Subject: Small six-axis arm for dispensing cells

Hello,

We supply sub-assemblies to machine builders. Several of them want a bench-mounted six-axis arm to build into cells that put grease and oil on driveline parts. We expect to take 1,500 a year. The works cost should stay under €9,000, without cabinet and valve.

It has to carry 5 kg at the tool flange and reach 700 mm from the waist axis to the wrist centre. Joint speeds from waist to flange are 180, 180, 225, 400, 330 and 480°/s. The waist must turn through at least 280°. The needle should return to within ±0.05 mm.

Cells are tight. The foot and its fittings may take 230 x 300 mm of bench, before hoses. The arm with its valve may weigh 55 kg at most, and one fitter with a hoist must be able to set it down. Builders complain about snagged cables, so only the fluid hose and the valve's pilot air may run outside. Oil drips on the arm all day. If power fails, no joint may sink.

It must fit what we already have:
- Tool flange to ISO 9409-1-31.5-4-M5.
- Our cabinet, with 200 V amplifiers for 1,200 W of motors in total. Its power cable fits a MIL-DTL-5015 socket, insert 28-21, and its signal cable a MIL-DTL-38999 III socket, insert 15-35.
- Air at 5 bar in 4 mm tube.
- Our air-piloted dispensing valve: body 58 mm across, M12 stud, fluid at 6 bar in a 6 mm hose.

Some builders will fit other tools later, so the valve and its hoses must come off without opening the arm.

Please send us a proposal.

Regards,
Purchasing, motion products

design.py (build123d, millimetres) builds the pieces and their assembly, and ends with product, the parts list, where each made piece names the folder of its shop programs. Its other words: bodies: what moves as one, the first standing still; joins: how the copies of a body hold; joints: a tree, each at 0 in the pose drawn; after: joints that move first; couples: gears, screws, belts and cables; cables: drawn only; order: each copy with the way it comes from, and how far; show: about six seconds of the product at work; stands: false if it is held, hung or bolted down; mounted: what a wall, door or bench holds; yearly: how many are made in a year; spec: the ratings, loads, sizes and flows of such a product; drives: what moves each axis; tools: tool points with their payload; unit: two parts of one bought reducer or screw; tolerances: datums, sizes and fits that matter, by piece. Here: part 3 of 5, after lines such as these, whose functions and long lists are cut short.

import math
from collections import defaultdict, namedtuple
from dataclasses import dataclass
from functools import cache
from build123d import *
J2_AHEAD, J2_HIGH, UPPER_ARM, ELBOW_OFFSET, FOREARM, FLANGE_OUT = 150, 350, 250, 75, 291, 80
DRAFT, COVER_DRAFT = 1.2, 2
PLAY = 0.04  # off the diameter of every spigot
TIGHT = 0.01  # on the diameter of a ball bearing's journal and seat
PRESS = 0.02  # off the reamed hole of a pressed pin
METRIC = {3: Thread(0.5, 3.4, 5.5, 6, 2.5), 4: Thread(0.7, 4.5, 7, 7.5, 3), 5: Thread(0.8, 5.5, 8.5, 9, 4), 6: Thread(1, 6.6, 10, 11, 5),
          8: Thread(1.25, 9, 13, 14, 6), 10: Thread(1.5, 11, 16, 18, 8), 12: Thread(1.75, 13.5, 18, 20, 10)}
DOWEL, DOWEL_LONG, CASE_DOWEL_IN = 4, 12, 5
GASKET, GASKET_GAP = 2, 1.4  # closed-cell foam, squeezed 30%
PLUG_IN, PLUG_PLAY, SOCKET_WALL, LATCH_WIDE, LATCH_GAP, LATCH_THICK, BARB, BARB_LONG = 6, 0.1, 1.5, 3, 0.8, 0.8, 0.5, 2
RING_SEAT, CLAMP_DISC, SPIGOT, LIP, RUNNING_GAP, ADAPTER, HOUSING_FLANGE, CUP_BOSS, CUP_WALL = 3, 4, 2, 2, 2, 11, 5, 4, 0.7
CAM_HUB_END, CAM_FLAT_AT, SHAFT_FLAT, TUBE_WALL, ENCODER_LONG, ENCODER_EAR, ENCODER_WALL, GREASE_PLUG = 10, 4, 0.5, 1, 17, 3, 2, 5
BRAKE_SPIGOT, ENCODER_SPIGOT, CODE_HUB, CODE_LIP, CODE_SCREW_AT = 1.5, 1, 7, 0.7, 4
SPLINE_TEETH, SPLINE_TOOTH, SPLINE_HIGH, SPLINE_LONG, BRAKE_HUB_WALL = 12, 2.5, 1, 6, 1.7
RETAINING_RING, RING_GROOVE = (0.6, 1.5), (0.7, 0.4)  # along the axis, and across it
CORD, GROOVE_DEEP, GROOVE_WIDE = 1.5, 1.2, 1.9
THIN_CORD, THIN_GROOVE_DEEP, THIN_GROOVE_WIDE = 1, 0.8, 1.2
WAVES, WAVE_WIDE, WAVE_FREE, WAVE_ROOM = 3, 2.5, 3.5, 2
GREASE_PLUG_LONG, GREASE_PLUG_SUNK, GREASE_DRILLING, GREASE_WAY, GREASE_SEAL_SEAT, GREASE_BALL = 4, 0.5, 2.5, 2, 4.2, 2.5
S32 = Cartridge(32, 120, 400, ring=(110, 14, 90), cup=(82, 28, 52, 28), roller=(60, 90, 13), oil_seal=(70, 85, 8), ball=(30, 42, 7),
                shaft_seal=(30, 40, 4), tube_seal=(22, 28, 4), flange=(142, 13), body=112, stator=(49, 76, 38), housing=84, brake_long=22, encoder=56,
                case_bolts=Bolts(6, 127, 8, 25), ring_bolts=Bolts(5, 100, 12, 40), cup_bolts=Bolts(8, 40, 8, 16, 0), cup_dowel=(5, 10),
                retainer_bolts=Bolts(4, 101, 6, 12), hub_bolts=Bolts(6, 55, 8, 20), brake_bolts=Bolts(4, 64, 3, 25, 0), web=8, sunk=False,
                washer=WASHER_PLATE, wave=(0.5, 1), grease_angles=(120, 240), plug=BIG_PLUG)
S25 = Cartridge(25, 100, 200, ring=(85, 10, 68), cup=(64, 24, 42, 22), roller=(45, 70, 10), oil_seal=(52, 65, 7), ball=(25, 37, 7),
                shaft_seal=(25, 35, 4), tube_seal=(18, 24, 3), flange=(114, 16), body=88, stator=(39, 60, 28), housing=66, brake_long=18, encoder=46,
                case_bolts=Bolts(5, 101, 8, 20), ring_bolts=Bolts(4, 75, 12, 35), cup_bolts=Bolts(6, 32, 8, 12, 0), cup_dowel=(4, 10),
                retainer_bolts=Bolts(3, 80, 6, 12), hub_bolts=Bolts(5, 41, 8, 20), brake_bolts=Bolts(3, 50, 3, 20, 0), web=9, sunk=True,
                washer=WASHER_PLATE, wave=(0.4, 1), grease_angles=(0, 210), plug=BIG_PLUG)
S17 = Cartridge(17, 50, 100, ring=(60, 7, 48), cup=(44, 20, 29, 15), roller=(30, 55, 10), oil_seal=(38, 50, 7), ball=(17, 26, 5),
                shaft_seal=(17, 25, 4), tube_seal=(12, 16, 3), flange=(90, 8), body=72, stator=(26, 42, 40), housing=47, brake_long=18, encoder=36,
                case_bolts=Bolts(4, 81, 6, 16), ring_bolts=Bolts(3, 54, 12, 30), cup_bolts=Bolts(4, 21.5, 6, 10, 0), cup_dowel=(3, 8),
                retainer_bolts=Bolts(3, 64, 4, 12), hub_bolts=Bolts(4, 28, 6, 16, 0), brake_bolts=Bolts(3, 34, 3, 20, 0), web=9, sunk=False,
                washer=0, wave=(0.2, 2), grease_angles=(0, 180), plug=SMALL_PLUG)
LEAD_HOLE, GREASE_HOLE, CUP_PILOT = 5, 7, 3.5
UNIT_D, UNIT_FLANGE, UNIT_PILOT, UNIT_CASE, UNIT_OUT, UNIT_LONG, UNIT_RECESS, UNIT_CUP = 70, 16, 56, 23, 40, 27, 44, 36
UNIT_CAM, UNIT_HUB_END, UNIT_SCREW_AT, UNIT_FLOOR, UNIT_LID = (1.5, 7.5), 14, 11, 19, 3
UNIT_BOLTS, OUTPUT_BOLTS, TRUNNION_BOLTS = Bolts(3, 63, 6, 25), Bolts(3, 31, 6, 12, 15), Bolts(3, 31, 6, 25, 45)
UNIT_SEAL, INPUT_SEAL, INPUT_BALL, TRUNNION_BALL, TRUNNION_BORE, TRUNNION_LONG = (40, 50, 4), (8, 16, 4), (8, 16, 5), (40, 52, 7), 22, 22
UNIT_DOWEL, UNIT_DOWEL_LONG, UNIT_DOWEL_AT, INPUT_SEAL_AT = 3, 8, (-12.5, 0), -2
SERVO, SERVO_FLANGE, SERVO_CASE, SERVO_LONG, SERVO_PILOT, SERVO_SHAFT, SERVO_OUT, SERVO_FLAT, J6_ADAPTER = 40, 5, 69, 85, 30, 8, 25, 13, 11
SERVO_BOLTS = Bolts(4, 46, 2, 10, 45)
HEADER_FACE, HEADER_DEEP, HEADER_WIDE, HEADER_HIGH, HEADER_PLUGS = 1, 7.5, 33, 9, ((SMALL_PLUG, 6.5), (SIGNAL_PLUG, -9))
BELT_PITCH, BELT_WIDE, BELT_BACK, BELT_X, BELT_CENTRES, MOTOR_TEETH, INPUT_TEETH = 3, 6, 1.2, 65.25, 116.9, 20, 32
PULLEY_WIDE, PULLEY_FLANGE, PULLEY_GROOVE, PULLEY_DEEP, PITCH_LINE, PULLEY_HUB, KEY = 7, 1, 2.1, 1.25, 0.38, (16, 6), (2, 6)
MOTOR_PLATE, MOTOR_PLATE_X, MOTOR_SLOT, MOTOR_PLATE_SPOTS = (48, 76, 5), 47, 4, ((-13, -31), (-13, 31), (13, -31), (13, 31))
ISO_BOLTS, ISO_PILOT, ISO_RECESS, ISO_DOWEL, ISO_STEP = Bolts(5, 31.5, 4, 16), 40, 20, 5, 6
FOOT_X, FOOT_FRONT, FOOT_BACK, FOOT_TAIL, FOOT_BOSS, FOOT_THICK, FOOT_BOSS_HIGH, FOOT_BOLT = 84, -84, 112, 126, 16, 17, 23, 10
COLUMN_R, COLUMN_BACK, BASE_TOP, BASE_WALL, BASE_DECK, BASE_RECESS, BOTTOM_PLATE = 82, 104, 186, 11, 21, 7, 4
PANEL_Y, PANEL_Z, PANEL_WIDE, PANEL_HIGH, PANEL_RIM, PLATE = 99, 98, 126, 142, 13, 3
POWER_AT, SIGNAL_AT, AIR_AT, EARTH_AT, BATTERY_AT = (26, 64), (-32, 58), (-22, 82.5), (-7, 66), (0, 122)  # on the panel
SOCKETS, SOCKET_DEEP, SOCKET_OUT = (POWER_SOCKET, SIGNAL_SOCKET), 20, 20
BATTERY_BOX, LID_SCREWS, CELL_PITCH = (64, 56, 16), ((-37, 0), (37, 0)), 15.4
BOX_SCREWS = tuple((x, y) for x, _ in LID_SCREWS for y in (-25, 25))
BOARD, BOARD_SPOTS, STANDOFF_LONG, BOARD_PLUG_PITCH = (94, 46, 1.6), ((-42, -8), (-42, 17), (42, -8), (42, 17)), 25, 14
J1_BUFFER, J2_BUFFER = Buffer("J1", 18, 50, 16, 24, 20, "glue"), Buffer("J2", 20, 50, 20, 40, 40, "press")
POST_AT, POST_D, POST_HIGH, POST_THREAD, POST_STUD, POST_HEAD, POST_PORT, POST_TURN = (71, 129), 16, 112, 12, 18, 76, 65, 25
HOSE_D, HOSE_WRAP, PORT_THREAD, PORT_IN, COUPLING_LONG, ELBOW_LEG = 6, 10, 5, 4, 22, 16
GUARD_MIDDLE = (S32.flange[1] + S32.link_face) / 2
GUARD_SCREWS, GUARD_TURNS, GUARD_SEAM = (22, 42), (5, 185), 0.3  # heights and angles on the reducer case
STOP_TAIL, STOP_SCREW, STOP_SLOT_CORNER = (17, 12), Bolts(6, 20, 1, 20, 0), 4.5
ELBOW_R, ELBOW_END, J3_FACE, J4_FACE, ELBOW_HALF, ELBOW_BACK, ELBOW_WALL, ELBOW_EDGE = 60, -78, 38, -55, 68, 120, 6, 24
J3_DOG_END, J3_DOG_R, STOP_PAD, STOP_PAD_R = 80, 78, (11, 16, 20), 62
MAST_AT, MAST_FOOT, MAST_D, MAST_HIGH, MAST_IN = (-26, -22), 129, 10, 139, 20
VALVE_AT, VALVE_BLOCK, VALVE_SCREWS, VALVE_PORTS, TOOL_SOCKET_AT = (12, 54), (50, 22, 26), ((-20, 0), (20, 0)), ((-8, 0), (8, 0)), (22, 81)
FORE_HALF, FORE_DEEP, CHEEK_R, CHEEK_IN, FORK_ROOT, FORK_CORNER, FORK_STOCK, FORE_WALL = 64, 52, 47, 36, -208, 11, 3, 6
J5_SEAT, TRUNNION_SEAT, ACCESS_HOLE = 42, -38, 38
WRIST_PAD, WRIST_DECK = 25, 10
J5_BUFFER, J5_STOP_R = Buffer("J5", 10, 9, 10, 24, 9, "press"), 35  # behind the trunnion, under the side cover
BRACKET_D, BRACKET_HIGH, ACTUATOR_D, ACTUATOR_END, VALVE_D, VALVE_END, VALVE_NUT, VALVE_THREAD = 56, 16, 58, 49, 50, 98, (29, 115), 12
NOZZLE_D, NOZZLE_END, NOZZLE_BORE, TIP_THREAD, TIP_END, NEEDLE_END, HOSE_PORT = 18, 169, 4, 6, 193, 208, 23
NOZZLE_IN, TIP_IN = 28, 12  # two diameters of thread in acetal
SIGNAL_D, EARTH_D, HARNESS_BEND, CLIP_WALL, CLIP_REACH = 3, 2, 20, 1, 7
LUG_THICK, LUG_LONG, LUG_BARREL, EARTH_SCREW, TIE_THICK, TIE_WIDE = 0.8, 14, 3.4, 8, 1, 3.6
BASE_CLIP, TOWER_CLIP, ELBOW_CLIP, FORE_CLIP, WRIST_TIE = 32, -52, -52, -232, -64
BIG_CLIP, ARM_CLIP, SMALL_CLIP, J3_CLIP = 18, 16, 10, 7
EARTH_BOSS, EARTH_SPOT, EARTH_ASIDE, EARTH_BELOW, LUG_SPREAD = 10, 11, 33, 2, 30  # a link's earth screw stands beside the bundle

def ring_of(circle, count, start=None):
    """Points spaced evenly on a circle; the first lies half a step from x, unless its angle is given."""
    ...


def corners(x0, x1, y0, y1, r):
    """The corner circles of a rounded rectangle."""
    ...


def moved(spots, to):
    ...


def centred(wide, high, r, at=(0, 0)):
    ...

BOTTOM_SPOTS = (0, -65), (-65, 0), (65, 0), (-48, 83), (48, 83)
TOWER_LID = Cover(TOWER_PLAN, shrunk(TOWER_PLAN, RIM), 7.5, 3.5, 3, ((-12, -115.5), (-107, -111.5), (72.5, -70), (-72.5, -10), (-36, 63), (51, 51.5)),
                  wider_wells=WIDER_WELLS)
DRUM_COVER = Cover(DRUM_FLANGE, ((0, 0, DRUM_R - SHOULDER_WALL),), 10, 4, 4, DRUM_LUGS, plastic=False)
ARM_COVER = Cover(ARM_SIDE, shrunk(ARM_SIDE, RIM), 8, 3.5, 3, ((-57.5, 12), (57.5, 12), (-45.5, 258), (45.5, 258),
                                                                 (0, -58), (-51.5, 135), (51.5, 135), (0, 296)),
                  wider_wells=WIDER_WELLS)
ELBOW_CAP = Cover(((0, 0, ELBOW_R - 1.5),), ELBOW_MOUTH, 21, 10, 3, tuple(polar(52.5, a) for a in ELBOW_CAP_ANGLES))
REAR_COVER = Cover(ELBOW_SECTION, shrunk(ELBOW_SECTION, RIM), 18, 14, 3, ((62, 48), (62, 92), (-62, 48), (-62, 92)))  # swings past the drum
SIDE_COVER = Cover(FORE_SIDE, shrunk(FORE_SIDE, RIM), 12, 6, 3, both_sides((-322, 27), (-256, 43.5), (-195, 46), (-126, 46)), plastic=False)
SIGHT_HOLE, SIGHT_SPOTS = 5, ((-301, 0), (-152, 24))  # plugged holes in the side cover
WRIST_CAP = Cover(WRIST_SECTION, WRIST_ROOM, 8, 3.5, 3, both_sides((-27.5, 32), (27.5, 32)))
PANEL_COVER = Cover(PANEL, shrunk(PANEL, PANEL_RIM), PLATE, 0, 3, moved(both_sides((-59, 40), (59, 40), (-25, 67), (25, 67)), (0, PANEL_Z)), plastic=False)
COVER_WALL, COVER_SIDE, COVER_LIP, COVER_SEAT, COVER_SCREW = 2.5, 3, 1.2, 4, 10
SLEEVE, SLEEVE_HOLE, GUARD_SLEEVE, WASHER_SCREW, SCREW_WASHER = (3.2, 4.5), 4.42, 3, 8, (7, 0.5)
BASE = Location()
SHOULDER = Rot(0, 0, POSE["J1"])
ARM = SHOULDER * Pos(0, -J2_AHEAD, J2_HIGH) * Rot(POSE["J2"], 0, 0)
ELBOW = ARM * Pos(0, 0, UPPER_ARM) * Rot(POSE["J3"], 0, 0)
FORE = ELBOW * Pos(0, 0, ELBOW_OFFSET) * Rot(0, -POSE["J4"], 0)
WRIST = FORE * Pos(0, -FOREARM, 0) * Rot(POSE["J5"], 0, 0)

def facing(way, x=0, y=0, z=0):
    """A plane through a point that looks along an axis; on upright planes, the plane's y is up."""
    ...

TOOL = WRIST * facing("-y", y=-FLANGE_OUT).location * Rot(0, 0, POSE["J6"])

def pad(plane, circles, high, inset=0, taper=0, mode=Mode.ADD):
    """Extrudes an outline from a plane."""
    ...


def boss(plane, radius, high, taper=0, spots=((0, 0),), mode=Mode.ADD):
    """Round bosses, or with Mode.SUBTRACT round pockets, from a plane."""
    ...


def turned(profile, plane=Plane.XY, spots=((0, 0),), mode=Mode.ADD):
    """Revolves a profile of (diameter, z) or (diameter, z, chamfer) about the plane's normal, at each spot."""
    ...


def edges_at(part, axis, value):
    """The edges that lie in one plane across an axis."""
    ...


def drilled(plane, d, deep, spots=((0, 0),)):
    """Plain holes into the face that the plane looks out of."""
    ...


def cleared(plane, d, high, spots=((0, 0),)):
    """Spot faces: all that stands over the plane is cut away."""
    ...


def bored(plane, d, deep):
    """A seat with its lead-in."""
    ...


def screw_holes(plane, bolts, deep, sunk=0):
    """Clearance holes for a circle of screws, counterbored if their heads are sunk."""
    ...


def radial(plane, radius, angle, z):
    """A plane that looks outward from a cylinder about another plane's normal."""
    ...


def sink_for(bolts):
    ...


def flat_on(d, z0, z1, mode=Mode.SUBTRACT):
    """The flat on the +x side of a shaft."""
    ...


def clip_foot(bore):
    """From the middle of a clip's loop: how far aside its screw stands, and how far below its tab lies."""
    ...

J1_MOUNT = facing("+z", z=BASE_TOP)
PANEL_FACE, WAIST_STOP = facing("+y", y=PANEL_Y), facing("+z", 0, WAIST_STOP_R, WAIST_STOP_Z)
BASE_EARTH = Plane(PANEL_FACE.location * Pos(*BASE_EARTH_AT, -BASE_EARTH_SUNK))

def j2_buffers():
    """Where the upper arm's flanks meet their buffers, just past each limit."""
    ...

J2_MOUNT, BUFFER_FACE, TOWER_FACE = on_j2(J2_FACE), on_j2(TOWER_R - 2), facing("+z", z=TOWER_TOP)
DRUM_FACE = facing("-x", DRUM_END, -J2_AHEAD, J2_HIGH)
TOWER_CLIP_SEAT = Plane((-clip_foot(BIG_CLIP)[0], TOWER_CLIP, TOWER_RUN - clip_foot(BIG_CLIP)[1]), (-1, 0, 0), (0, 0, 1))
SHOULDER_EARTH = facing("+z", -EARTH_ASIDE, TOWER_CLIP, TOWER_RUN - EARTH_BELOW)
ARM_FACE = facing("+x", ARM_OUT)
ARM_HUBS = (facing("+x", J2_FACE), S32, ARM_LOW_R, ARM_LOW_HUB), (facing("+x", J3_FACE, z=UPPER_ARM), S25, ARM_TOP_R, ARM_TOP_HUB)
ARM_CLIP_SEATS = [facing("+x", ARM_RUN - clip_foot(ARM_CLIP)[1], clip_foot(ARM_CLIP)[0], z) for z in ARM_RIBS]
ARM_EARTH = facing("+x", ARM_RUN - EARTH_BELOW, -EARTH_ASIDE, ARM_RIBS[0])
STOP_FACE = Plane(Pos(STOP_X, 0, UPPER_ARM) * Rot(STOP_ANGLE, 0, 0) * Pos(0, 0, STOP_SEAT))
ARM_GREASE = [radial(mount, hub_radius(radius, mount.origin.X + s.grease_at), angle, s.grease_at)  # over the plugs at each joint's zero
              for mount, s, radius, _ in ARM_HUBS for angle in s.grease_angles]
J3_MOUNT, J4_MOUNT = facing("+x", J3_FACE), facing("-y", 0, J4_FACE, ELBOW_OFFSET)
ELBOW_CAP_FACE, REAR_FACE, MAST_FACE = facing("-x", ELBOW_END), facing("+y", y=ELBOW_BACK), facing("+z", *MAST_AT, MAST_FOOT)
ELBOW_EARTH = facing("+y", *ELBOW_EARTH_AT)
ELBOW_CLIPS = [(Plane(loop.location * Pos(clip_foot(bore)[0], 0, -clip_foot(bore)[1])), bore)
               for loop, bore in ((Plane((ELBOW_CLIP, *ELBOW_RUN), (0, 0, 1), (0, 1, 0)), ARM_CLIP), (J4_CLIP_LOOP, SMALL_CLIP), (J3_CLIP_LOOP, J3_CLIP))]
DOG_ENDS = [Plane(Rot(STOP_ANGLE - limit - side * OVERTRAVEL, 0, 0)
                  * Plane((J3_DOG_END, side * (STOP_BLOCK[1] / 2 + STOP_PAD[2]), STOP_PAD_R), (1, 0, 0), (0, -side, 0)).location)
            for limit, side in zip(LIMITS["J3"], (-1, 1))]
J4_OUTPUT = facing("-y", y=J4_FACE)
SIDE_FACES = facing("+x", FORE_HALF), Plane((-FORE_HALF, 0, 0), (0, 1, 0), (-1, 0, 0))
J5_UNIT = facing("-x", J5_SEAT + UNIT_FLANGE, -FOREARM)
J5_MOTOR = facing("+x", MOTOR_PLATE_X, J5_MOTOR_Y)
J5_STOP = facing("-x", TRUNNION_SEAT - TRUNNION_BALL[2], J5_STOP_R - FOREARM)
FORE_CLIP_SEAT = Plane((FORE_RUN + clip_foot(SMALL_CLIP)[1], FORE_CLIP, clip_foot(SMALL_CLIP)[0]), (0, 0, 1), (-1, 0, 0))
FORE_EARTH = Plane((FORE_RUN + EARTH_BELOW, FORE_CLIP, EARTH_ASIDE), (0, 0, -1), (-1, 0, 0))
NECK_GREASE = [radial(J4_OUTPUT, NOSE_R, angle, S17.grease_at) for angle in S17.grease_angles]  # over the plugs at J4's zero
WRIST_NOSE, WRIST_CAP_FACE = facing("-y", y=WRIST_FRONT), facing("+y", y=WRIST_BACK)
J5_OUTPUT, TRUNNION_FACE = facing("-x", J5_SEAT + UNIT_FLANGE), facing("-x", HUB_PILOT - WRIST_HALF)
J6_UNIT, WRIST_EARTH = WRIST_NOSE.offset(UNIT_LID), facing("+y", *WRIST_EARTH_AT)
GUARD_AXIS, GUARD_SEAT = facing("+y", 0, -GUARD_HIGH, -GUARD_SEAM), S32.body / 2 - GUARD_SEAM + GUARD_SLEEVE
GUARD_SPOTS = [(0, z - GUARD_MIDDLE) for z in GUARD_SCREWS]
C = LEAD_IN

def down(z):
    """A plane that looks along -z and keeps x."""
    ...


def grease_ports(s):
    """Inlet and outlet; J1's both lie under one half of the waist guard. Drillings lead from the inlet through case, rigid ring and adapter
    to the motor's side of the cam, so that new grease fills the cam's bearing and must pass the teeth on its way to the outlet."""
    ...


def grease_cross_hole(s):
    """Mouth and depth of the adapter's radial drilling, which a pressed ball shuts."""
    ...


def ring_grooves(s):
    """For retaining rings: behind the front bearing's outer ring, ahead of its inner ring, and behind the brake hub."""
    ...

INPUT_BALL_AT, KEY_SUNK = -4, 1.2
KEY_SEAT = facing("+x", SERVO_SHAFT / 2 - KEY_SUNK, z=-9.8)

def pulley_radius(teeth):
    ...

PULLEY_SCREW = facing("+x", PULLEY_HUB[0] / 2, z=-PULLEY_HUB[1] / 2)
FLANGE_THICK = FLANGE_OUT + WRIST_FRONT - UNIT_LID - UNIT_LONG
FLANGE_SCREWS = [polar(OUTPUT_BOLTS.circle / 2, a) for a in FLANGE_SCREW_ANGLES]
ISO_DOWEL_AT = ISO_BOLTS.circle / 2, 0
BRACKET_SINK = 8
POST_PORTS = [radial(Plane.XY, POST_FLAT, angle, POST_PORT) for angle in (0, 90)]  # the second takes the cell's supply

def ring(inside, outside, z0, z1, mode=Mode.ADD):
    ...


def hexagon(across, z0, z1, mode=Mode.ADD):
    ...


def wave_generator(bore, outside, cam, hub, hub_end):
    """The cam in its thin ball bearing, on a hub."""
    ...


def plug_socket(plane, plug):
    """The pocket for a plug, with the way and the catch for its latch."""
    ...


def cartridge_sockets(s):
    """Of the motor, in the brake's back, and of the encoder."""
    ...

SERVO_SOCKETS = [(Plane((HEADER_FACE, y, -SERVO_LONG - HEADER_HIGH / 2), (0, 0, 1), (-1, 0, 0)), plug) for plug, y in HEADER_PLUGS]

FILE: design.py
def make_brake(s):
    face = down(s.brake_back)
    with BuildPart() as brake:  # magnet, springs and armature, with the motor's socket in its nylon shroud
        ring(s.shaft_tail + 6, s.encoder + 22, s.brake_back, s.housing_back)
        ring(s.shaft_tail + 6, s.encoder - 2 * ENCODER_WALL - PLAY, s.brake_back - ENCODER_SPIGOT, s.brake_back)
        chamfer(edges_at(brake, Axis.Z, s.brake_back - ENCODER_SPIGOT), 0.3)
        pad(face, centred(s.plug.thick + 2 * SOCKET_WALL, s.plug.wide + 7, 2, s.power_at), -PLUG_IN - 3)
        bored(Plane.XY.offset(s.housing_back), s.brake_pilot, BRAKE_SPIGOT + 0.3)
        ring(s.shaft_tail, s.brake_bolts.circle - 6, s.brake_disc - 1.6, s.brake_disc + 1.6, Mode.SUBTRACT)
        screw_holes(face, s.brake_bolts, s.brake_long, sink_for(s.brake_bolts))
        cleared(face, METRIC[s.brake_bolts.thread].sink, ENCODER_SPIGOT, s.brake_bolts.spots)
        drilled(face, 3, 7, s.encoder_bolts.spots)
        plug_socket(*cartridge_sockets(s)[0])
        pad(down(s.housing_back), [(s.lead_at[0], 0, LEAD_HOLE / 2), (s.power_at[0] - 0.5, 0, LEAD_HOLE / 2)], s.brake_long - PLUG_IN, mode=Mode.SUBTRACT)
    return brake.part


def flatted_bore(d, z0, z1):
    with BuildPart(mode=Mode.PRIVATE) as hole:
        boss(Plane.XY.offset(z0), d / 2, z1 - z0)
        flat_on(d + PLAY, z0, z1)
    add(hole.part, mode=Mode.SUBTRACT)


def splined(s, play=0, mode=Mode.ADD):
    root = s.shaft_tail / 2 + BRAKE_HUB_WALL
    with BuildSketch(Plane.XY.offset(s.brake_hub_end), mode=Mode.PRIVATE) as section:
        Circle(root + play)
        with PolarLocations(root, SPLINE_TEETH):
            Rectangle(2 * (SPLINE_HIGH + play), SPLINE_TOOTH + 2 * play)
    extrude(section.sketch, SPLINE_LONG, mode=mode)


def make_brake_hub(s):
    with BuildPart() as hub:  # keyed by the shaft's flat, between its shoulder and a retaining ring
        ring(0, s.shaft_tail + 2 * BRAKE_HUB_WALL, s.brake_hub_end, s.rear_ball)
        splined(s)
        flatted_bore(s.shaft_tail, s.brake_hub_end, s.rear_ball)
        drilled(Plane.XY.offset(s.rear_ball), s.shaft_tail, s.rear_ball - s.housing_back + 1.5)
    return hub.part


def make_brake_disc(s):
    with BuildPart() as disc:  # floats on the hub's spline, so that the armature clamps both its faces
        ring(0, s.brake_bolts.circle - 7, s.brake_disc - 1.5, s.brake_disc + 1.5)
        splined(s, PLAY, Mode.SUBTRACT)
    return disc.part


def make_encoder(s):
    ears = [(x, y, 4) for x, y in s.encoder_bolts.spots]
    with BuildPart() as encoder:  # lamp, read head and board in their case, which the brake's spigot centres
        ring(0, s.encoder, s.encoder_back, s.brake_back)
        pad(down(s.brake_back), ears, ENCODER_EAR)
        drilled(Plane.XY.offset(s.brake_back), s.encoder - 2 * ENCODER_WALL, 10)
        drilled(Plane.XY.offset(s.brake_back), s.tube + 1, ENCODER_LONG)
        screw_holes(Plane.XY.offset(s.brake_back), s.encoder_bolts, ENCODER_EAR)
        plug_socket(*cartridge_sockets(s)[1])
    return encoder.part


def code_screw(s):
    return radial(Plane.XY, s.shaft_tail / 2 + 2.5, 0, s.shaft_end + CODE_SCREW_AT)


def make_code_disc(s):
    with BuildPart() as disc:  # its lip on the shaft's end sets the gap to the read head
        ring(s.tube + 1, s.shaft_tail + 5, s.shaft_end - CODE_LIP, s.shaft_end + CODE_HUB)
        ring(s.tube + 1, s.encoder - 6, s.shaft_end, s.shaft_end + 1)
        flatted_bore(s.shaft_tail, s.shaft_end, s.shaft_end + CODE_HUB)
        drilled(code_screw(s), 3, 4)
    return disc.part


UNIT_ROLLERS = 13


def make_wrist_reducer_case():
    race, mid = UNIT_OUT + 0.1, UNIT_ROLLERS
    with BuildPart() as case:  # rigid ring and outer race
        turned([(UNIT_RECESS, 0), (UNIT_D, 0, C), (UNIT_D, UNIT_FLANGE, C), (UNIT_PILOT - PLAY, UNIT_FLANGE), (UNIT_PILOT - PLAY, UNIT_CASE, C),
                (UNIT_SEAL[1], UNIT_CASE), (UNIT_SEAL[1], UNIT_FLOOR), (race, UNIT_FLOOR), (race, mid + 3), (race + 6, mid), (race, mid - 3),
                (race, UNIT_CAM[1]), (UNIT_CUP + 0.2, UNIT_CAM[1]), (UNIT_CUP + 0.2, UNIT_CAM[0]), (UNIT_RECESS, UNIT_CAM[0])])
        ring(50, 50 + 2 * GROOVE_WIDE, 0, GROOVE_DEEP, Mode.SUBTRACT)
        screw_holes(Plane.XY.offset(UNIT_FLANGE), UNIT_BOLTS, UNIT_FLANGE)
    return case.part


def make_wrist_flexspline():
    inside, race, mid = UNIT_CUP - 2 * CUP_WALL, UNIT_OUT - PLAY, UNIT_ROLLERS
    with BuildPart() as cup:  # cup, inner race with its rollers, and output flange
        turned([(0, UNIT_FLOOR), (inside, UNIT_FLOOR), (inside, UNIT_CAM[0]), (UNIT_CUP, UNIT_CAM[0]), (UNIT_CUP, UNIT_FLOOR), (UNIT_CUP + 1, UNIT_FLOOR),
                (UNIT_CUP + 1, mid - 4), (race, mid - 4), (race, mid - 3), (race + 6, mid), (race, mid + 3), (race, UNIT_LONG, C), (0, UNIT_LONG)])
        cleared(Plane.XY.offset(UNIT_FLOOR), INPUT_BALL[1] - TIGHT, INPUT_BALL[2])
        cleared(Plane.XY.offset(UNIT_FLOOR), 12, INPUT_BALL[2] + 1)
        drilled(Plane.XY.offset(UNIT_LONG), 3, 7, OUTPUT_BOLTS._replace(count=12).spots)
        drilled(Plane.XY.offset(UNIT_LONG), UNIT_DOWEL - PRESS, UNIT_DOWEL_LONG / 2, [UNIT_DOWEL_AT])
    return cup.part


def make_wrist_wave_generator():
    with BuildPart() as cam:
        wave_generator(SERVO_SHAFT, UNIT_CUP - 0.2 - 2 * CUP_WALL, UNIT_CAM, SERVO_SHAFT + 10, UNIT_HUB_END)
        drilled(facing("+x", SERVO_SHAFT / 2 + 5, z=UNIT_SCREW_AT), 3, SERVO_SHAFT)
    return cam.part


def make_servo_stator():
    with BuildPart() as case:  # with the brake behind the winding
        pad(down(0), centred(SERVO, SERVO, 4), SERVO_CASE)
        for x, y in ring_of(SERVO_BOLTS.circle + 8, 4):
            pad(down(-SERVO_FLANGE), centred(14, 14, 4, (x, y)), SERVO_CASE, mode=Mode.SUBTRACT)
        boss(Plane.XY, (SERVO_PILOT - PLAY) / 2, 2.5)
        drilled(Plane.XY.offset(2.5), SERVO_SHAFT + 0.1, SERVO_CASE + 2.5)
        drilled(Plane.XY.offset(-10), 21, 26)
        screw_holes(Plane.XY, SERVO_BOLTS, SERVO_FLANGE)
    return case.part

def make_servo_rotor():
    d = SERVO_SHAFT - PLAY
    with BuildPart() as rotor:
        turned([(0, -SERVO_CASE - 5), (d, -SERVO_CASE - 5), (d, -35.9), (20, -35.9), (20, -10.1), (d, -10.1), (d, SERVO_OUT, C), (0, SERVO_OUT)])
        flat_on(SERVO_SHAFT, SERVO_OUT - SERVO_FLAT, SERVO_OUT)
    return rotor.part


def make_servo_encoder():
    with BuildPart() as encoder:
        turned([(0, -SERVO_LONG), (SERVO - 4, -SERVO_LONG, 1), (SERVO - 4, -SERVO_CASE), (30, -SERVO_CASE), (30, -SERVO_CASE - 8), (0, -SERVO_CASE - 8)])
        pad(down(1 - SERVO_LONG), corners(HEADER_FACE, HEADER_FACE + HEADER_DEEP, -HEADER_WIDE / 2, HEADER_WIDE / 2, 1), HEADER_HIGH + 1)
        for socket in SERVO_SOCKETS:
            plug_socket(*socket)
    return encoder.part


def make_belt():
    wheels = (0, 0, pulley_radius(INPUT_TEETH)), (BELT_CENTRES, 0, pulley_radius(MOTOR_TEETH))
    with BuildPart() as belt:  # teeth left off
        pad(Plane.XY, wheels, BELT_WIDE, inset=-BELT_BACK)
        pad(Plane.XY, wheels, BELT_WIDE, mode=Mode.SUBTRACT)
    return belt.part


def make_stop_sleeve(buffer):
    with BuildPart() as sleeve:
        turned([(buffer.pin + PLAY, 0), (buffer.d, 0), (buffer.d, buffer.high, 1), (buffer.pin + PLAY, buffer.high)])
    return sleeve.part


def make_stop_pad():
    with BuildPart() as block:
        Box(*STOP_PAD, align=(Align.MAX, Align.CENTER, Align.MIN))
    return block.part


def make_clip(bore):
    """A P-clip, with its screw at the origin and its loop toward -x."""
    aside, high = clip_foot(bore)
    loop = facing("+y", -aside, -5, high)
    with BuildPart() as clip:
        boss(loop, high, 10)
        pad(Plane.XY, corners(-aside - 1, 5, -4.9, 4.9, 0.5), 2 * CLIP_WALL)
        cleared(loop, bore, 10)
        cleared(Plane.XY, METRIC[4].clear, 2 * CLIP_WALL)
    return clip.part


def make_panel_socket(s):
    insert, contacts = Plane.XY.offset(SOCKET_OUT - 12), [(0, 0), *(spot for k in (1, 2, 3) for spot in ring_of(2 * k * s.pitch, 6 * k, 0))]
    with BuildPart() as socket:
        pad(Plane.XY, centred(s.flange, s.flange, 3), s.thick)
        ring(0, s.shell, 0, SOCKET_OUT)
        ring(0, s.rear, -SOCKET_DEEP, 0)
        cleared(insert, s.shell - 5, 12)
        boss(insert, 1.2, 12, spots=[(0, (s.shell - 5) / 2)])  # key
        if s.pins:
            boss(insert, 0.8, 7, spots=contacts)
        else:
            drilled(insert, 0.9, 5, contacts)
        screw_holes(Plane.XY.offset(s.thick), s.bolts, s.thick)
    return socket.part


def make_fitting(thread, long, across, high, bore, tube=0):
    """A straight fitting: thread, hexagon, and the collet for a tube."""
    with BuildPart() as fitting:
        turned([(0, -long), (thread, -long, C), (thread, 0), (across - 1, 0), (across - 1, high, 1), (0, high)])
        hexagon(across, 0, 4)
        cleared(Plane.XY.offset(-long), bore, long + high)
        if tube:
            drilled(Plane.XY.offset(high), tube, high - 6)
    return fitting.part


def make_hose_coupling():
    with BuildPart() as coupling:  # with the groove for an O-ring under its shoulder
        add(make_fitting(PORT_THREAD, PORT_IN, 12, COUPLING_LONG, 2.5, HOSE_D))
        ring(PORT_THREAD, PORT_THREAD + 2 * THIN_GROOVE_WIDE, 0, THIN_GROOVE_DEEP, Mode.SUBTRACT)
    return coupling.part


ELBOW_FITTING_OUT = 8


def make_elbow_fitting(d, leg):
    """A swivel elbow on an M5 thread; its leg points along y, and takes a 6 mm tube."""
    with BuildPart() as fitting:
        turned([(0, -4), (5, -4), (5, 0), (8, 0), (8, ELBOW_FITTING_OUT), (0, ELBOW_FITTING_OUT)])
        turned([(0, -6), (d, -6, 1.5), (d, leg - 3), (d - 3, leg - 3), (d - 3, leg - 2), (d - 1, leg - 2), (d - 1, leg), (0, leg)], facing("+y", z=ELBOW_FITTING_OUT))
        cleared(Plane.XY.offset(-4), 2.5, 4 + ELBOW_FITTING_OUT)
        cleared(facing("+y", y=-2, z=ELBOW_FITTING_OUT), 4, leg + 2)
        cleared(facing("+y", y=2, z=ELBOW_FITTING_OUT), HOSE_D, leg)
    return fitting.part


def make_battery_box():
    wide, high, deep = BATTERY_BOX
    with BuildPart() as box:
        pad(Plane.XY, centred(wide + 18, high + 6, 4), 2)
        pad(down(0), centred(wide, high, 2), deep)
        for k in range(4):
            x = (k - 1.5) * CELL_PITCH
            cleared(facing("+y", x, -25.2, -5.2), 14.6, 50.4)
            with Locations((x, 0, -1.6)):
                Box(14.6, 50.4, 7.2, mode=Mode.SUBTRACT)
        cleared(Plane.XY, METRIC[3].clear, 2, LID_SCREWS + BOX_SCREWS)
    return box.part


def make_battery_lid():
    with BuildPart() as lid:
        pad(Plane.XY, centred(BATTERY_BOX[0] + 2, BATTERY_BOX[1] + 6, 4), 2)
        pad(Plane.XY, [(x, y, 4) for x, y in LID_SCREWS], 2)
        cleared(Plane.XY, METRIC[3].clear, 2, LID_SCREWS)
    return lid.part


def make_cell():
    with BuildPart() as cell:
        turned([(0, 0), (14.3, 0, 0.4), (14.3, 49.1, 0.4), (5.1, 49.1), (5.1, 50.3), (0, 50.3)])
    return cell.part


def make_valve_block():
    wide, high, deep = VALVE_BLOCK
    with BuildPart() as block:
        pad(down(0), centred(wide, high, 2), deep)
        drilled(Plane.XY, 3, 8, VALVE_SCREWS)
        drilled(Plane.XY, 5, 6, VALVE_PORTS)
    return block.part


HOSE_PORTS = [facing(way, side * (ACTUATOR_D / 2 + 2), z=HOSE_PORT) for way, side in (("+x", 1), ("-x", -1))]
EXHAUST_PORTS = [Plane(Rot(0, 0, turn) * facing("+x", VALVE_D / 2 + 1, z=ACTUATOR_END + 19).location * Rot(0, 0, 180)) for turn in (0, 115)]


def make_valve_actuator():
    with BuildPart() as actuator:
        turned([(0, BRACKET_HIGH - 14), (VALVE_THREAD, BRACKET_HIGH - 14, 1), (VALVE_THREAD, BRACKET_HIGH), (ACTUATOR_D, BRACKET_HIGH, 1),
                (ACTUATOR_D, ACTUATOR_END, 2), (0, ACTUATOR_END)])
        for port in HOSE_PORTS:
            boss(port, 5, -5)
            drilled(port, 5, 6)
        drilled(HOSE_PORTS[0], 2.5, ACTUATOR_D / 2 + 2)  # from the supply hose to the valve's seat
        drilled(Plane.XY.offset(ACTUATOR_END), NOZZLE_BORE, ACTUATOR_END - HOSE_PORT + 2)
    return actuator.part


def make_valve_body():
    nut, end = VALVE_NUT
    with BuildPart() as body:
        turned([(0, ACTUATOR_END), (VALVE_D, ACTUATOR_END, 1), (VALVE_D, VALVE_END + 3, 4), (0, VALVE_END + 3)])
        hexagon(nut - 2, VALVE_END, end)
        turned([(0, 0), (18, 0), (18, 42, 2), (0, 42)], Plane(Rot(0, 0, 152) * facing("+x", z=VALVE_END - 9).location))  # flow adjuster
        drilled(Plane.XY.offset(end), VALVE_THREAD, NOZZLE_IN + 2)
        drilled(Plane.XY.offset(end), NOZZLE_BORE, end - ACTUATOR_END)
        for port in EXHAUST_PORTS:
            boss(port, 5, -4)
            drilled(port, 5, 6)
    return body.part


def make_needle_tip():
    with BuildPart() as tip:
        turned([(3, NOZZLE_END - TIP_IN), (TIP_THREAD, NOZZLE_END - TIP_IN, C), (TIP_THREAD, NOZZLE_END), (13, NOZZLE_END), (12, NOZZLE_END + 6),
                (4, TIP_END), (2.4, TIP_END), (2.4, NEEDLE_END), (1.5, NEEDLE_END), (1.5, TIP_END)])
    return tip.part


# ---------------------------------------------------------------- Where each copy goes, what holds it, and in which order

places, bodies, joins = defaultdict(list), defaultdict(list, base=[]), []
FLIP = Rot(180, 0, 0)
LINKS = {"base": BASE, "shoulder": SHOULDER, "upper arm": ARM, "elbow": ELBOW, "forearm": FORE, "wrist": WRIST, "flange": TOOL}


def fit(piece, body, where):
    """Notes one more copy of a piece, and gives its name."""
    places[piece].append(where)
    bodies[body].append(f"{piece}-{len(places[piece])}")
    return bodies[body][-1]


def joined(copy, other, how):
    joins.append([copy, other, how])
    return copy


def point(frame, *at):
    return [round(v, 3) for v in (frame * Pos(*at)).position]


def way(frame, *along):
    return [round(v, 6) for v in (frame * Pos(*along)).position - frame.position]


def put(frame, travel, *copies):
    """A step: the copies come in along the frame's z, from above it or, with a negative travel, from below."""
    return {"put": list(copies), "from": way(frame, 0, 0, math.copysign(1, travel)), "travel": abs(travel)}


def group(name, first, *steps):
    return {"group": name, "steps": [{"put": [first]}, *steps]}


def screwed(body, frame, thread, long, spots=((0, 0),)):
    """A step of socket screws whose heads bear on the frame's plane."""
    return put(frame, long + 12, *(fit(f"Screw M{thread}x{long}", body, frame * Pos(x, y)) for x, y in spots))


def bolted(body, frame, bolts):
    return screwed(body, frame, bolts.thread, bolts.long, bolts.spots)


def set_screw(body, frame, shaft, z, thread, long):
    """A set screw that bears on a shaft's flat."""
    at = frame * facing("+x", shaft / 2 - SHAFT_FLAT + long, z=z).location
    return put(at, long + 3, fit(f"Set screw M{thread}x{long}", body, at))


def bearing(name, frame, inner_body, shaft, outer_body, seat=None, inner_by="press"):
    """Without a seat, the outer ring is a sliding fit, held from its sides."""
    outer = fit(f"{name} outer", outer_body, frame)
    return joined(fit(f"{name} inner", inner_body, frame), shaft, inner_by), joined(outer, seat, "press") if seat else outer


def stop_pin(buffer, body, casting, at):
    pin = joined(fit(f"{buffer.name} stop pin", body, at * Pos(0, 0, -buffer.sunk)), casting, buffer.held)
    return [put(at, buffer.sunk + 5, pin), put(at, buffer.high + 5, joined(fit(f"{buffer.name} stop sleeve", body, at), pin, "glue"))]


def capped(piece, body, casting, face):
    at = LINKS[body] * face.location
    return put(at, 8, joined(fit(piece, body, at), casting, "press"))


def plugged(body, frame, sockets, *units):
    """Each plug goes in until its latch catches."""
    return [put(frame * face.location, PLUG_IN + 2, joined(fit(plug.name, body, frame * face.location), unit, "snap")) for (face, plug), unit in zip(sockets, units)]


def sleeved(piece, body, moulding, frame, spots):
    return put(frame, 30, *(joined(fit(piece, body, frame * Pos(x, y)), moulding, "press") for x, y in spots))


def washer_screws(body, frame, spots):
    return put(frame, 20, *(fit("Washer screw", body, frame * Pos(x, y)) for x, y in spots))


def guarded(at):
    guard = fit("Waist guard", "base", at)
    return [group(guard.lower(), guard, sleeved("Guard sleeve", "base", guard, at * Pos(0, 0, GUARD_SEAT - GUARD_SLEEVE), GUARD_SPOTS)),
            put(at, 80, f"@{guard.lower()}"), screwed("base", at * Pos(0, 0, GUARD_SEAT), 3, 8, GUARD_SPOTS)]


def covered(piece, body, face, cover, fittings=lambda lid: ()):
    """A cover gets its fittings and its self-adhesive gasket on the bench. Under a flat plate, the gasket lies in a step of the casting."""
    at = LINKS[body] * face.location
    lid, gasket = fit(piece, body, at), fit(f"{piece} gasket", body, at * Pos(0, 0, (GASKET_GAP if cover.edge else 0) - GASKET))
    sleeves = [sleeved("Cover sleeve", body, lid, at, cover.spots)] if cover.plastic else []
    return [group(lid.lower(), lid, *sleeves, *fittings(lid), put(at, -40, joined(gasket, lid, "glue"))), put(at, 50, f"@{lid.lower()}"),
            screwed(body, at * Pos(0, 0, min(COVER_SEAT, cover.high)), cover.screw, COVER_SCREW if cover.edge else 8, cover.spots)]


def earthed(body, lugs):
    """Toothed lugs on bare metal, under a screw of their own."""
    return [*(put(at, 15, fit("Earth lug", body, at)) for at in lugs), screwed(body, lugs[-1] * Pos(0, 0, LUG_THICK), 4, EARTH_SCREW)]


def tied(body, frame, motor):
    return {"put": [joined(fit("Motor tie", body, frame * Pos(0, 0, WRIST_TIE)), motor, "tie")], "in_place": "tied"}


def clipped(body, at, bore, long=8, path=()):
    """A clip comes straight down its screw's axis, or along a path round what overhangs it."""
    clip = fit(f"Cable clip {bore}", body, at)
    return [{"put": [clip], "path": [way(at, *move) for move in path]} if path else put(at, 25, clip), screwed(body, at * Pos(0, 0, 2 * CLIP_WALL), 4, long)]


drive_parts, plug_steps = {}, []


def cartridge(joint, s, body, at, driven, out):
    """A joint's drive, built on the bench. at: its frame on the link that houses it; out: the same frame on the link that bolts to its hub."""
    n, spin, z = s.size, f"{joint} rotor", lambda height: at * Pos(0, 0, height)
    case, retainer = fit(f"Reducer case {n}", body, at), fit(f"Bearing retainer {n}", body, at)
    hub, cup, cam = fit(f"Output hub {n}", driven, out), fit(f"Flexspline {n}", driven, out), fit(f"Wave generator {n}", spin, at)
    shaft, adapter, housing = fit(f"Motor shaft {n}", spin, at), fit(f"Motor adapter {n}", body, at), fit(f"Motor housing {n}", body, at)
    stator, rotor = joined(fit(f"Stator {s.watts} W", body, at), housing, "glue"), joined(fit(f"Rotor {s.watts} W", spin, at), shaft, "glue")
    tube = joined(fit(f"Cable tube {n}", driven, out), hub, "glue")
    drive_parts[joint] = {"by": [stator, rotor], "between": [cam, cup]}
    brake, encoder, (behind, ahead, on_tail) = fit(f"Brake {n}", body, at), fit(f"Encoder {n}", body, at), ring_grooves(s)
    plug_steps.extend(plugged(body, at, cartridge_sockets(s), brake, encoder))
    ring_play, cross_hole = RING_GROOVE[0] - RETAINING_RING[0], at * grease_cross_hole(s)[0].location
    return [
        group(f"{joint} adapter", adapter,
              put(cross_hole, 6, joined(fit("Grease ball", body, cross_hole * Pos(0, 0, -GREASE_BALL / 2)), adapter, "press")),
              put(at, 6, fit("Grease O-ring", body, at * Pos(*s.grease_way, s.ring_back - THIN_GROOVE_DEEP / 2))),
              put(at, -20, *bearing(f"Motor bearing {n}", z(s.front_ball), spin, shaft, body, adapter)),
              put(at, -10, fit(f"Bore ring {behind.seat}", body, z(behind.z + ring_play)))),
        group(f"{joint} rotor", shaft,
              put(at, -110, rotor),
              put(at, -60, *bearing(f"Motor bearing {n}", z(s.rear_ball), spin, shaft, body)),
              put(at, 50, f"@{joint} adapter"),
              put(at, 40, fit(f"Shaft ring {ahead.seat}", spin, z(ahead.z))),
              put(at, 40, joined(fit(f"Shaft seal {n}", body, z(s.ring_back - SPIGOT - GROOVE_DEEP) * FLIP), adapter, "press")),
              put(at, 40, fit(f"Adapter O-ring {n}", body, z(s.ring_back - SPIGOT - GROOVE_DEEP / 2))),
              put(at, 40, joined(cam, shaft, "press")),
              put(at, 15, joined(fit(f"Tube seal {n}", spin, z(CAM_HUB_END + s.tube_seal[2]) * FLIP), cam, "press"))),
        group(f"{joint} stator", housing, put(at, 60, stator), put(at, 70, fit(f"Wave washer {n}", body, z(s.rear_ball - WAVE_ROOM)))),
        group(f"{joint} cartridge", case,
              put(at, 40, *bearing(f"Crossed roller bearing {n}", z(s.roller_at), driven, hub, body)),
              put(at, 20, fit(f"Retainer O-ring {n}", body, z(s.case_top - GROOVE_DEEP / 2))),
              put(at, 20, retainer),
              bolted(body, z(s.retainer_top - sink_for(s.retainer_bolts)), s.retainer_bolts),
              put(at, 20, joined(fit(f"Oil seal {n}", body, z(s.retainer_top - s.oil_seal[2])), retainer, "press")),
              put(at, 50, hub),
              put(at, 15, joined(fit("Dowel", driven, out * Pos(*s.dowel_at, s.hub_face - DOWEL_LONG / 2)), hub, "press")),
              put(at, -15, joined(fit("Dowel", body, at * Pos(*s.case_dowel_at, CASE_DOWEL_IN - DOWEL_LONG)), case, "press")),
              put(at, -50, fit(f"Clamp disc {n}", driven, out)),
              put(at, -50, *(joined(fit(f"Cup dowel {n}", driven, out * Pos(x, y, s.cup_end - CUP_PILOT)), hub, "press") for x, y in s.cup_dowel_spots)),
              put(at, -50, cup),
              bolted(driven, out * Pos(0, 0, s.cup_end - CUP_BOSS) * FLIP, s.cup_bolts),
              put(at, -30, fit(f"Circular spline {n}", body, at)),
              put(at, -40, f"@{joint} rotor"),
              put(at, -110, f"@{joint} stator"),
              bolted(body, z(s.adapter_back - HOUSING_FLANGE) * FLIP, s.ring_bolts),
              put(at, -40, fit(f"Brake hub {n}", spin, at)),
              put(at, -30, fit(f"Shaft ring {on_tail.seat}", spin, z(on_tail.z + ring_play))),
              put(at, -50, brake, fit(f"Brake disc {n}", spin, at)),
              bolted(body, z(s.brake_back + sink_for(s.brake_bolts)) * FLIP, s.brake_bolts),
              put(at, -20, fit(f"Code disc {n}", spin, at)),
              set_screw(spin, at, s.shaft_tail, s.shaft_end + CODE_SCREW_AT, 3, 3),
              put(at, -30, encoder),
              bolted(body, z(s.brake_back - ENCODER_EAR) * FLIP, s.encoder_bolts),
              put(at, -200, tube),
              put(at, -200, joined(fit(f"Tube liner {n}", driven, out), tube, "glue")),
              *(put(port, 12, joined(fit("Port plug", body, port * Pos(0, 0, -GREASE_PLUG_SUNK)), case, "glue"))  # locked by thread sealant
                for port in [at * face.location for face in grease_ports(s)]),
              put(at, -140, fit(f"Case O-ring {n}", body, z(GROOVE_DEEP / 2)))),
    ]


def seated(joint, s, body, at):
    """The cartridge goes into its casting."""
    return [put(at, 150, f"@{joint} cartridge"), bolted(body, at * Pos(0, 0, s.flange[1] - s.sunk * sink_for(s.case_bolts)), s.case_bolts)]


def hub_screws(s, body, out):
    web = out * Pos(0, 0, s.hub_face + s.web)
    plate = [put(web, 30, fit(f"Washer plate {s.size}", body, web))] if s.washer else []
    return [*plate, bolted(body, web * Pos(0, 0, s.washer), s.hub_bolts)]


J1, J2, J3, J4 = BASE * J1_MOUNT.location, SHOULDER * J2_MOUNT.location, ELBOW * J3_MOUNT.location, ELBOW * J4_MOUNT.location
J1_OUT, J2_OUT, J3_OUT, J4_OUT = SHOULDER * J1_MOUNT.location, ARM * ARM_HUBS[0][0].location, ARM * ARM_HUBS[1][0].location, FORE * J4_OUTPUT.location
J5, J5_OUT, J5_SERVO = FORE * J5_UNIT.location, WRIST * J5_OUTPUT.location, FORE * J5_MOTOR.location * Rot(0, 0, 180)
J6, J6_OUT = WRIST * J6_UNIT.location, TOOL * Pos(0, 0, -FLANGE_THICK - UNIT_LONG)
J6_SERVO = J6 * Pos(0, 0, -J6_ADAPTER)
PANEL_IN = PANEL_FACE.location
PANEL_OUT = PANEL_IN * Pos(0, 0, PLATE)
BOARD_ON = PANEL_OUT * Pos(*BATTERY_AT, -STANDOFF_LONG) * Rot(0, 180, 0)
REAR_OUT = ELBOW * REAR_FACE.location * Pos(0, 0, REAR_COVER.high)
REAR_IN = REAR_OUT * Pos(0, 0, -COVER_WALL)
POST_TOP = Pos(*POST_AT, FOOT_BOSS_HIGH + POST_HIGH) * Rot(0, 0, POST_TURN)
COUPLING, SUPPLY = (POST_TOP * port.location for port in POST_PORTS)
SPARE_OUTLET, PILOT_OUTLET = (REAR_IN * Pos(x, y) * Rot(0, 0, -45) for x, y in moved(VALVE_PORTS, VALVE_AT))
STUD_LUGS = [PANEL_IN * Pos(*EARTH_AT, -k * LUG_THICK) * Rot(0, 0, turn) * FLIP for k, turn in enumerate((290, 250, 75))]
BASE_LUG = BASE_EARTH.location * Rot(0, 0, -90)
LINK_LUGS = {body: [LINKS[body] * seat.location * Pos(0, 0, k * LUG_THICK) * Rot(0, 0, turn) for k, turn in enumerate(turns)]  # of the wire in, and the wire on
             for body, seat, turns in (("shoulder", SHOULDER_EARTH, (-LUG_SPREAD, LUG_SPREAD)), ("upper arm", ARM_EARTH, (LUG_SPREAD, -LUG_SPREAD)),
                                       ("elbow", ELBOW_EARTH, (245, 210)), ("forearm", FORE_EARTH, (LUG_SPREAD, -LUG_SPREAD)), ("wrist", WRIST_EARTH, (75,)))}
MAST_TOP = ELBOW * MAST_FACE.location * Pos(0, 0, MAST_HIGH) * Rot(0, 0, -28)
HOSE_ELBOWS = [TOOL * port.location * Rot(0, 0, turn) for port, turn in zip(HOSE_PORTS, (-110, 135))]


def main_axes():
    guards = [J1 * Rot(0, 0, turn) * facing("+x", GUARD_SEAM, z=GUARD_MIDDLE).location for turn in GUARD_TURNS]
    stop = ARM * STOP_FACE.location
    return [
        {"put": [fit("Base", "base", BASE)]},
        *stop_pin(J1_BUFFER, "base", "Base-1", WAIST_STOP.location),
        *cartridge("J1", S32, "base", J1, "shoulder", J1_OUT), *seated("J1", S32, "base", J1),
        group("shoulder", fit("Shoulder", "shoulder", SHOULDER),
              *(step for x, y in j2_buffers() for step in stop_pin(J2_BUFFER, "shoulder", "Shoulder-1", SHOULDER * BUFFER_FACE.location * Pos(x, y)))),
        put(J1, 80, "@shoulder"), *hub_screws(S32, "shoulder", J1_OUT),
        *(step for at in guards for step in guarded(at)),
        *clipped("shoulder", SHOULDER * TOWER_CLIP_SEAT.location, BIG_CLIP), *earthed("shoulder", LINK_LUGS["shoulder"]),
        *cartridge("J2", S32, "shoulder", J2, "upper arm", J2_OUT), *seated("J2", S32, "shoulder", J2),
        put(J2, 80, fit("Upper arm", "upper arm", ARM)), *hub_screws(S32, "upper arm", J2_OUT),
        put(stop, 20, fit("Stop block", "upper arm", stop)), bolted("upper arm", stop * Pos(0, 0, STOP_TAIL[1] - sink_for(STOP_SCREW)), STOP_SCREW),
        *(capped("Grease cap", "upper arm", "Upper arm-1", hole) for hole in ARM_GREASE),
        *cartridge("J3", S25, "elbow", J3, "upper arm", J3_OUT), *cartridge("J4", S17, "elbow", J4, "forearm", J4_OUT),
        group("elbow", fit("Elbow housing", "elbow", ELBOW), *seated("J3", S25, "elbow", J3), *seated("J4", S17, "elbow", J4),
              *(put(at, 15, joined(fit("Stop pad", "elbow", at), "Elbow housing-1", "glue")) for at in [ELBOW * end.location * Rot(0, DRAFT, 0) for end in DOG_ENDS])),
        put(J3, -80, "@elbow"), *hub_screws(S25, "upper arm", J3_OUT),
        put(J4, 80, fit("Forearm", "forearm", FORE)), *hub_screws(S17, "forearm", J4_OUT),
        capped("Access plug", "forearm", "Forearm-1", facing("-y", y=FORK_ROOT)), *(capped("Grease cap", "forearm", "Forearm-1", hole) for hole in NECK_GREASE),
    ]


def wrist_reducer(joint, body, at, driven, out):
    case, cup = fit("Wrist reducer case", body, at), fit("Wrist flexspline", driven, out)
    return cup, {"group": f"{joint} reducer", "steps": [
        {"put": [case, cup]},
        put(at, 15, joined(fit("Wrist oil seal", body, at * Pos(0, 0, UNIT_FLOOR)), case, "press")),
        put(at, 10, joined(fit("Wrist dowel", driven, out * Pos(*UNIT_DOWEL_AT, UNIT_LONG - UNIT_DOWEL_LONG / 2)), cup, "press")),
        put(at, -10, fit("Wrist O-ring", body, at * Pos(0, 0, GROOVE_DEEP / 2)))]}


def wrist_bend():
    cup, reducer = wrist_reducer("J5", "forearm", J5, "wrist", J5_OUT)
    shaft, cam, lid = fit("Input shaft", "J5 input", J5), fit("Wrist wave generator", "J5 input", J5), fit("Input cover", "forearm", J5)
    pivot = WRIST * TRUNNION_FACE.location
    trunnion = fit("Trunnion", "wrist", pivot)
    buffer_pin, buffer_sleeve = stop_pin(J5_BUFFER, "forearm", "Forearm-1", FORE * J5_STOP.location)
    motor = fit("Servo stator", "forearm", J5_SERVO), fit("Servo rotor", "J5 rotor", J5_SERVO), fit("Servo encoder", "forearm", J5_SERVO)
    middle, to_flange = BELT_X + BELT_WIDE / 2, PULLEY_FLANGE + PULLEY_WIDE / 2  # the two flanges guide the belt from opposite sides
    big, small = J5 * Pos(0, 0, J5_SEAT + UNIT_FLANGE - middle - to_flange), J5_SERVO * Pos(0, 0, middle - to_flange - MOTOR_PLATE_X)
    drive_parts["J5"] = {"by": list(motor[:2]), "between": [cam, cup]}
    plug_steps.extend(plugged("forearm", J5_SERVO, SERVO_SOCKETS, motor[2], motor[2]))
    plug_steps.append(tied("forearm", J5_SERVO, motor[0]))
    return [
        buffer_pin, put(J4_OUT, 150, fit("Wrist housing", "wrist", WRIST)),
        reducer, put(J5, -50, "@J5 reducer"),
        bolted("wrist", WRIST * facing("-x", WRIST_PAD).location, OUTPUT_BOLTS) | {"travel": 110},
        group("trunnion", trunnion, put(pivot, -25, *bearing("Trunnion bearing", WRIST * facing("-x", TRUNNION_SEAT).location, "wrist", trunnion, "forearm", "Forearm-1"))),
        put(pivot, 45, "@trunnion"), bolted("wrist", pivot * Pos(0, 0, TRUNNION_LONG - TRUNNION_BOLTS.thread), TRUNNION_BOLTS),
        put(pivot, 45, joined(fit("Trunnion bush", "wrist", pivot), trunnion, "glue")), buffer_sleeve,
        group("J5 input", shaft,
              put(J5, -35, cam), set_screw("J5 input", J5, SERVO_SHAFT, UNIT_SCREW_AT, 3, 5),
              put(J5, 15, *bearing("Input bearing", J5 * Pos(0, 0, UNIT_FLOOR), "J5 input", shaft, "wrist", cup)),
              put(J5, -25, *bearing("Input bearing", J5 * Pos(0, 0, INPUT_BALL_AT), "J5 input", shaft, "forearm", lid, "glue"))),
        put(J5, -45, "@J5 input"), put(J5, -25, lid), bolted("forearm", J5 * Pos(0, 0, -UNIT_LID) * FLIP, UNIT_BOLTS),
        put(J5 * KEY_SEAT.location, 5, fit("Key", "J5 input", J5 * KEY_SEAT.location)), put(J5, -20, joined(fit("Input pulley", "J5 input", big), shaft, "glue")),
        {"group": "J5 motor", "steps": [
            {"put": list(motor)},
            put(J5_SERVO, 35, fit("Motor plate", "forearm", J5_SERVO)),
            bolted("forearm", J5_SERVO * Pos(0, 0, -SERVO_FLANGE) * FLIP * Rot(0, 0, 90), SERVO_BOLTS),
            put(J5_SERVO, 20, fit("Motor pulley", "J5 rotor", small)), set_screw("J5 rotor", small, SERVO_SHAFT, PULLEY_SCREW.origin.Z, 3, 4)]},
        put(J5_SERVO, 125, "@J5 motor"),
        {"put": [fit("Belt", "forearm", FORE * facing("+x", BELT_X, -FOREARM).location)], "in_place": "wound"},  # endless, hooked on with the motor slid forward
        screwed("forearm", J5_SERVO * Pos(0, 0, MOTOR_PLATE[2]), 4, 12, MOTOR_PLATE_SPOTS),
        *clipped("forearm", FORE * FORE_CLIP_SEAT.location, SMALL_CLIP),
    ]

def flange_roll():
    cup, reducer = wrist_reducer("J6", "wrist", J6, "flange", J6_OUT)
    motor = fit("Servo stator", "wrist", J6_SERVO), fit("Servo rotor", "J6 rotor", J6_SERVO), fit("Servo encoder", "wrist", J6_SERVO)
    adapter, cam, flange = fit("J6 adapter", "wrist", J6), fit("Wrist wave generator", "J6 rotor", J6), fit("Tool flange", "flange", TOOL)
    drive_parts["J6"] = {"by": list(motor[:2]), "between": [cam, cup]}
    plug_steps.extend(plugged("wrist", J6_SERVO, SERVO_SOCKETS, motor[2], motor[2]))
    plug_steps.append(tied("wrist", J6_SERVO, motor[0]))
    return [
        group("J6 motor", adapter,
              put(J6, 10, joined(fit("Input seal", "wrist", J6 * Pos(0, 0, INPUT_SEAL_AT) * FLIP), adapter, "press")),
              put(J6, -35, *motor), bolted("wrist", J6_SERVO * Pos(0, 0, -SERVO_FLANGE) * FLIP * Rot(0, 0, 90), SERVO_BOLTS),
              put(J6, 25, cam), set_screw("J6 rotor", J6, SERVO_SHAFT, UNIT_SCREW_AT, 3, 5)),
        put(J6, 115, "@J6 motor"),
        reducer, put(J6, 30, "@J6 reducer"), bolted("wrist", J6 * Pos(0, 0, UNIT_FLANGE), UNIT_BOLTS),
        put(TOOL, 20, flange), screwed("flange", TOOL * Pos(0, 0, -FLANGE_THICK / 2), 3, OUTPUT_BOLTS.long, FLANGE_SCREWS),
        put(TOOL, 15, fit("Flange dowel", "flange", TOOL * Pos(*ISO_DOWEL_AT, -DOWEL_LONG / 2))),  # a push fit, shut in by the tool
    ]


def panel_fittings(plate):
    box = PANEL_OUT * Pos(*BATTERY_AT)
    return [
        put(PANEL_OUT, 30, *(joined(fit("Standoff", "base", box * Pos(x, y) * FLIP), plate, "press") for x, y in BOARD_SPOTS)),
        put(PANEL_OUT, 20, joined(fit("Earth stud", "base", PANEL_OUT * Pos(*EARTH_AT) * FLIP), plate, "press")),
        *(put(at, 15, fit("Earth lug", "base", at)) for at in STUD_LUGS),
        put(PANEL_IN, -20, fit("Earth nut", "base", STUD_LUGS[-1] * Pos(0, 0, LUG_THICK))),
        put(PANEL_OUT, 30, *(fit(socket.name, "base", PANEL_OUT * Pos(*socket.at)) for socket in SOCKETS)),
        *(bolted("base", PANEL_OUT * Pos(*socket.at, socket.thick), socket.bolts) for socket in SOCKETS),
        put(PANEL_OUT, 20, fit("Air inlet", "base", PANEL_OUT * Pos(*AIR_AT))),
        put(PANEL_IN, -25, fit("Inlet nut", "base", PANEL_IN * Pos(*AIR_AT) * FLIP)),
        put(box, 25, fit("Battery box", "base", box)), washer_screws("base", box * Pos(0, 0, 2), BOX_SCREWS),
        put(box, 25, *(fit("Cell", "base", box * Pos((k - 1.5) * CELL_PITCH, 0, -5.2) * Rot(90 + 180 * k, 0, 0) * Pos(0, 0, -25.15)) for k in range(4))),
        put(box, 15, fit("Battery lid", "base", box * Pos(0, 0, 2))), washer_screws("base", box * Pos(0, 0, 4), LID_SCREWS),
        put(BOARD_ON, 15, fit("Encoder board", "base", BOARD_ON)), screwed("base", BOARD_ON * Pos(0, 0, BOARD[2]), 3, 6, BOARD_SPOTS),
    ]


def rear_fittings(lid):
    valves = fit("Valve block", "elbow", REAR_IN * Pos(*VALVE_AT))
    return [
        put(REAR_IN, -30, valves), washer_screws("elbow", REAR_OUT * Pos(*VALVE_AT), VALVE_SCREWS),
        put(REAR_IN, 15, joined(fit("Port plug", "elbow", SPARE_OUTLET), valves, "glue")), put(REAR_IN, 15, fit("Air outlet", "elbow", PILOT_OUTLET)),
        put(REAR_OUT, 20, fit("Tool socket", "elbow", REAR_OUT * Pos(*TOOL_SOCKET_AT))),
        put(REAR_IN, -25, fit("Socket nut", "elbow", REAR_IN * Pos(*TOOL_SOCKET_AT) * FLIP)),
    ]


def sight_plugs(lid):
    top = places["Side cover"][-1] * Pos(0, 0, SIDE_COVER.high)
    return [put(top, 8, *(joined(fit("Cover plug", "forearm", top * Pos(x, y)), lid, "press") for x, y in SIGHT_SPOTS))]


def services():
    floor = facing("-z", z=BASE_RECESS - BOTTOM_PLATE).location
    round_the_drum = (0, 0, 2), (20, 5, 16), (15, 15, 0), (0, 0, 90)
    return [
        *plug_steps, *earthed("base", [BASE_LUG]),
        *(step for seat in ARM_CLIP_SEATS for step in clipped("upper arm", ARM * seat.location, ARM_CLIP)),
        *(step for (seat, bore), path in zip(ELBOW_CLIPS, (round_the_drum, (), ())) for step in clipped("elbow", ELBOW * seat.location, bore, path=path)),
        *(step for body in ("upper arm", "elbow", "forearm", "wrist") for step in earthed(body, LINK_LUGS[body])),
        *covered("Connector plate", "base", PANEL_FACE, PANEL_COVER, panel_fittings),
        group("bottom plate", fit("Bottom plate", "base", Pos(0, 0, BASE_RECESS - BOTTOM_PLATE)),
              *clipped("base", Pos(clip_foot(BIG_CLIP)[0], BASE_CLIP, BASE_RECESS), BIG_CLIP, 6)),
        put(floor, 40, "@bottom plate"), put(floor, 20, *(fit("Button screw", "base", floor * Pos(x, y)) for x, y in BOTTOM_SPOTS)),
        *covered("Rear cover", "elbow", REAR_FACE, REAR_COVER, rear_fittings),
    ]


def covers():
    return [*covered("Tower lid", "shoulder", TOWER_FACE, TOWER_LID), *covered("Drum cover", "shoulder", DRUM_FACE, DRUM_COVER),
            *covered("Arm cover", "upper arm", ARM_FACE, ARM_COVER), *covered("Elbow cap", "elbow", ELBOW_CAP_FACE, ELBOW_CAP),
            *(step for face in SIDE_FACES for step in covered("Side cover", "forearm", face, SIDE_COVER, sight_plugs)),
            *covered("Wrist cap", "wrist", WRIST_CAP_FACE, WRIST_CAP)]


def coupled(at):
    coupling = fit("Hose coupling", "base", at)
    return [group(coupling.lower(), coupling, put(at, -8, fit("Coupling O-ring", "base", at * Pos(0, 0, THIN_GROOVE_DEEP / 2)))), put(at, 20, f"@{coupling.lower()}")]


def dispenser():
    mast, post = ELBOW * MAST_FACE.location, Pos(*POST_AT, FOOT_BOSS_HIGH)
    return [
        put(TOOL, 20, fit("Tool bracket", "flange", TOOL)), bolted("flange", TOOL * Pos(0, 0, BRACKET_HIGH - BRACKET_SINK), ISO_BOLTS),
        put(TOOL, 25, fit("Dispenser actuator", "flange", TOOL), fit("Dispenser body", "flange", TOOL)),
        *(put(at, 12, fit("Hose elbow", "flange", at)) for at in HOSE_ELBOWS),
        *(put(TOOL * port.location, 12, fit("Brass elbow", "flange", TOOL * port.location)) for port in EXHAUST_PORTS),
        put(TOOL, 20, fit("Nozzle", "flange", TOOL * Pos(0, 0, VALVE_NUT[1]))), put(TOOL, 15, fit("Needle tip", "flange", TOOL)),
        put(mast, MAST_IN + 5, joined(fit("Hose mast", "elbow", mast), "Elbow housing-1", "glue")), *clipped("elbow", MAST_TOP, BIG_CLIP),
        put(post, 25, fit("Hose post", "base", post)), put(post, 25, fit("Post head", "base", POST_TOP)),
        *coupled(COUPLING), *coupled(SUPPLY),
    ]


# Screws of the joints are class 12.9; they and the clamp discs get medium threadlocker. None goes near a plastic, which it would crack: the screws
# of covers, guard, battery box, board and valve block have a nylon patch and go in dry, with 0.6 N m on a sleeve and 0.25 N m on a captive washer.
# Earth screws go in dry on toothed lugs. The faces of the rigid rings and the grease plugs get liquid sealant, and the threads of the valve block
# and the dispenser PTFE tape
order = [*main_axes(), *wrist_bend(), *flange_roll(), *services(), *covers(), *dispenser()]


# ---------------------------------------------------------------- Harness

Corner = namedtuple("Corner", "body at bend")
EARTH = "#9acd32 rubber"


def via(body, *at, frame=None, bend=0):
    return Corner(body, Vector(point(frame or LINKS[body], *at)), bend)


LOOP_X, FORE_TURN_Y, BASE_RUN = ELBOW_END - 8, -135, BASE_RECESS + clip_foot(BIG_CLIP)[1]
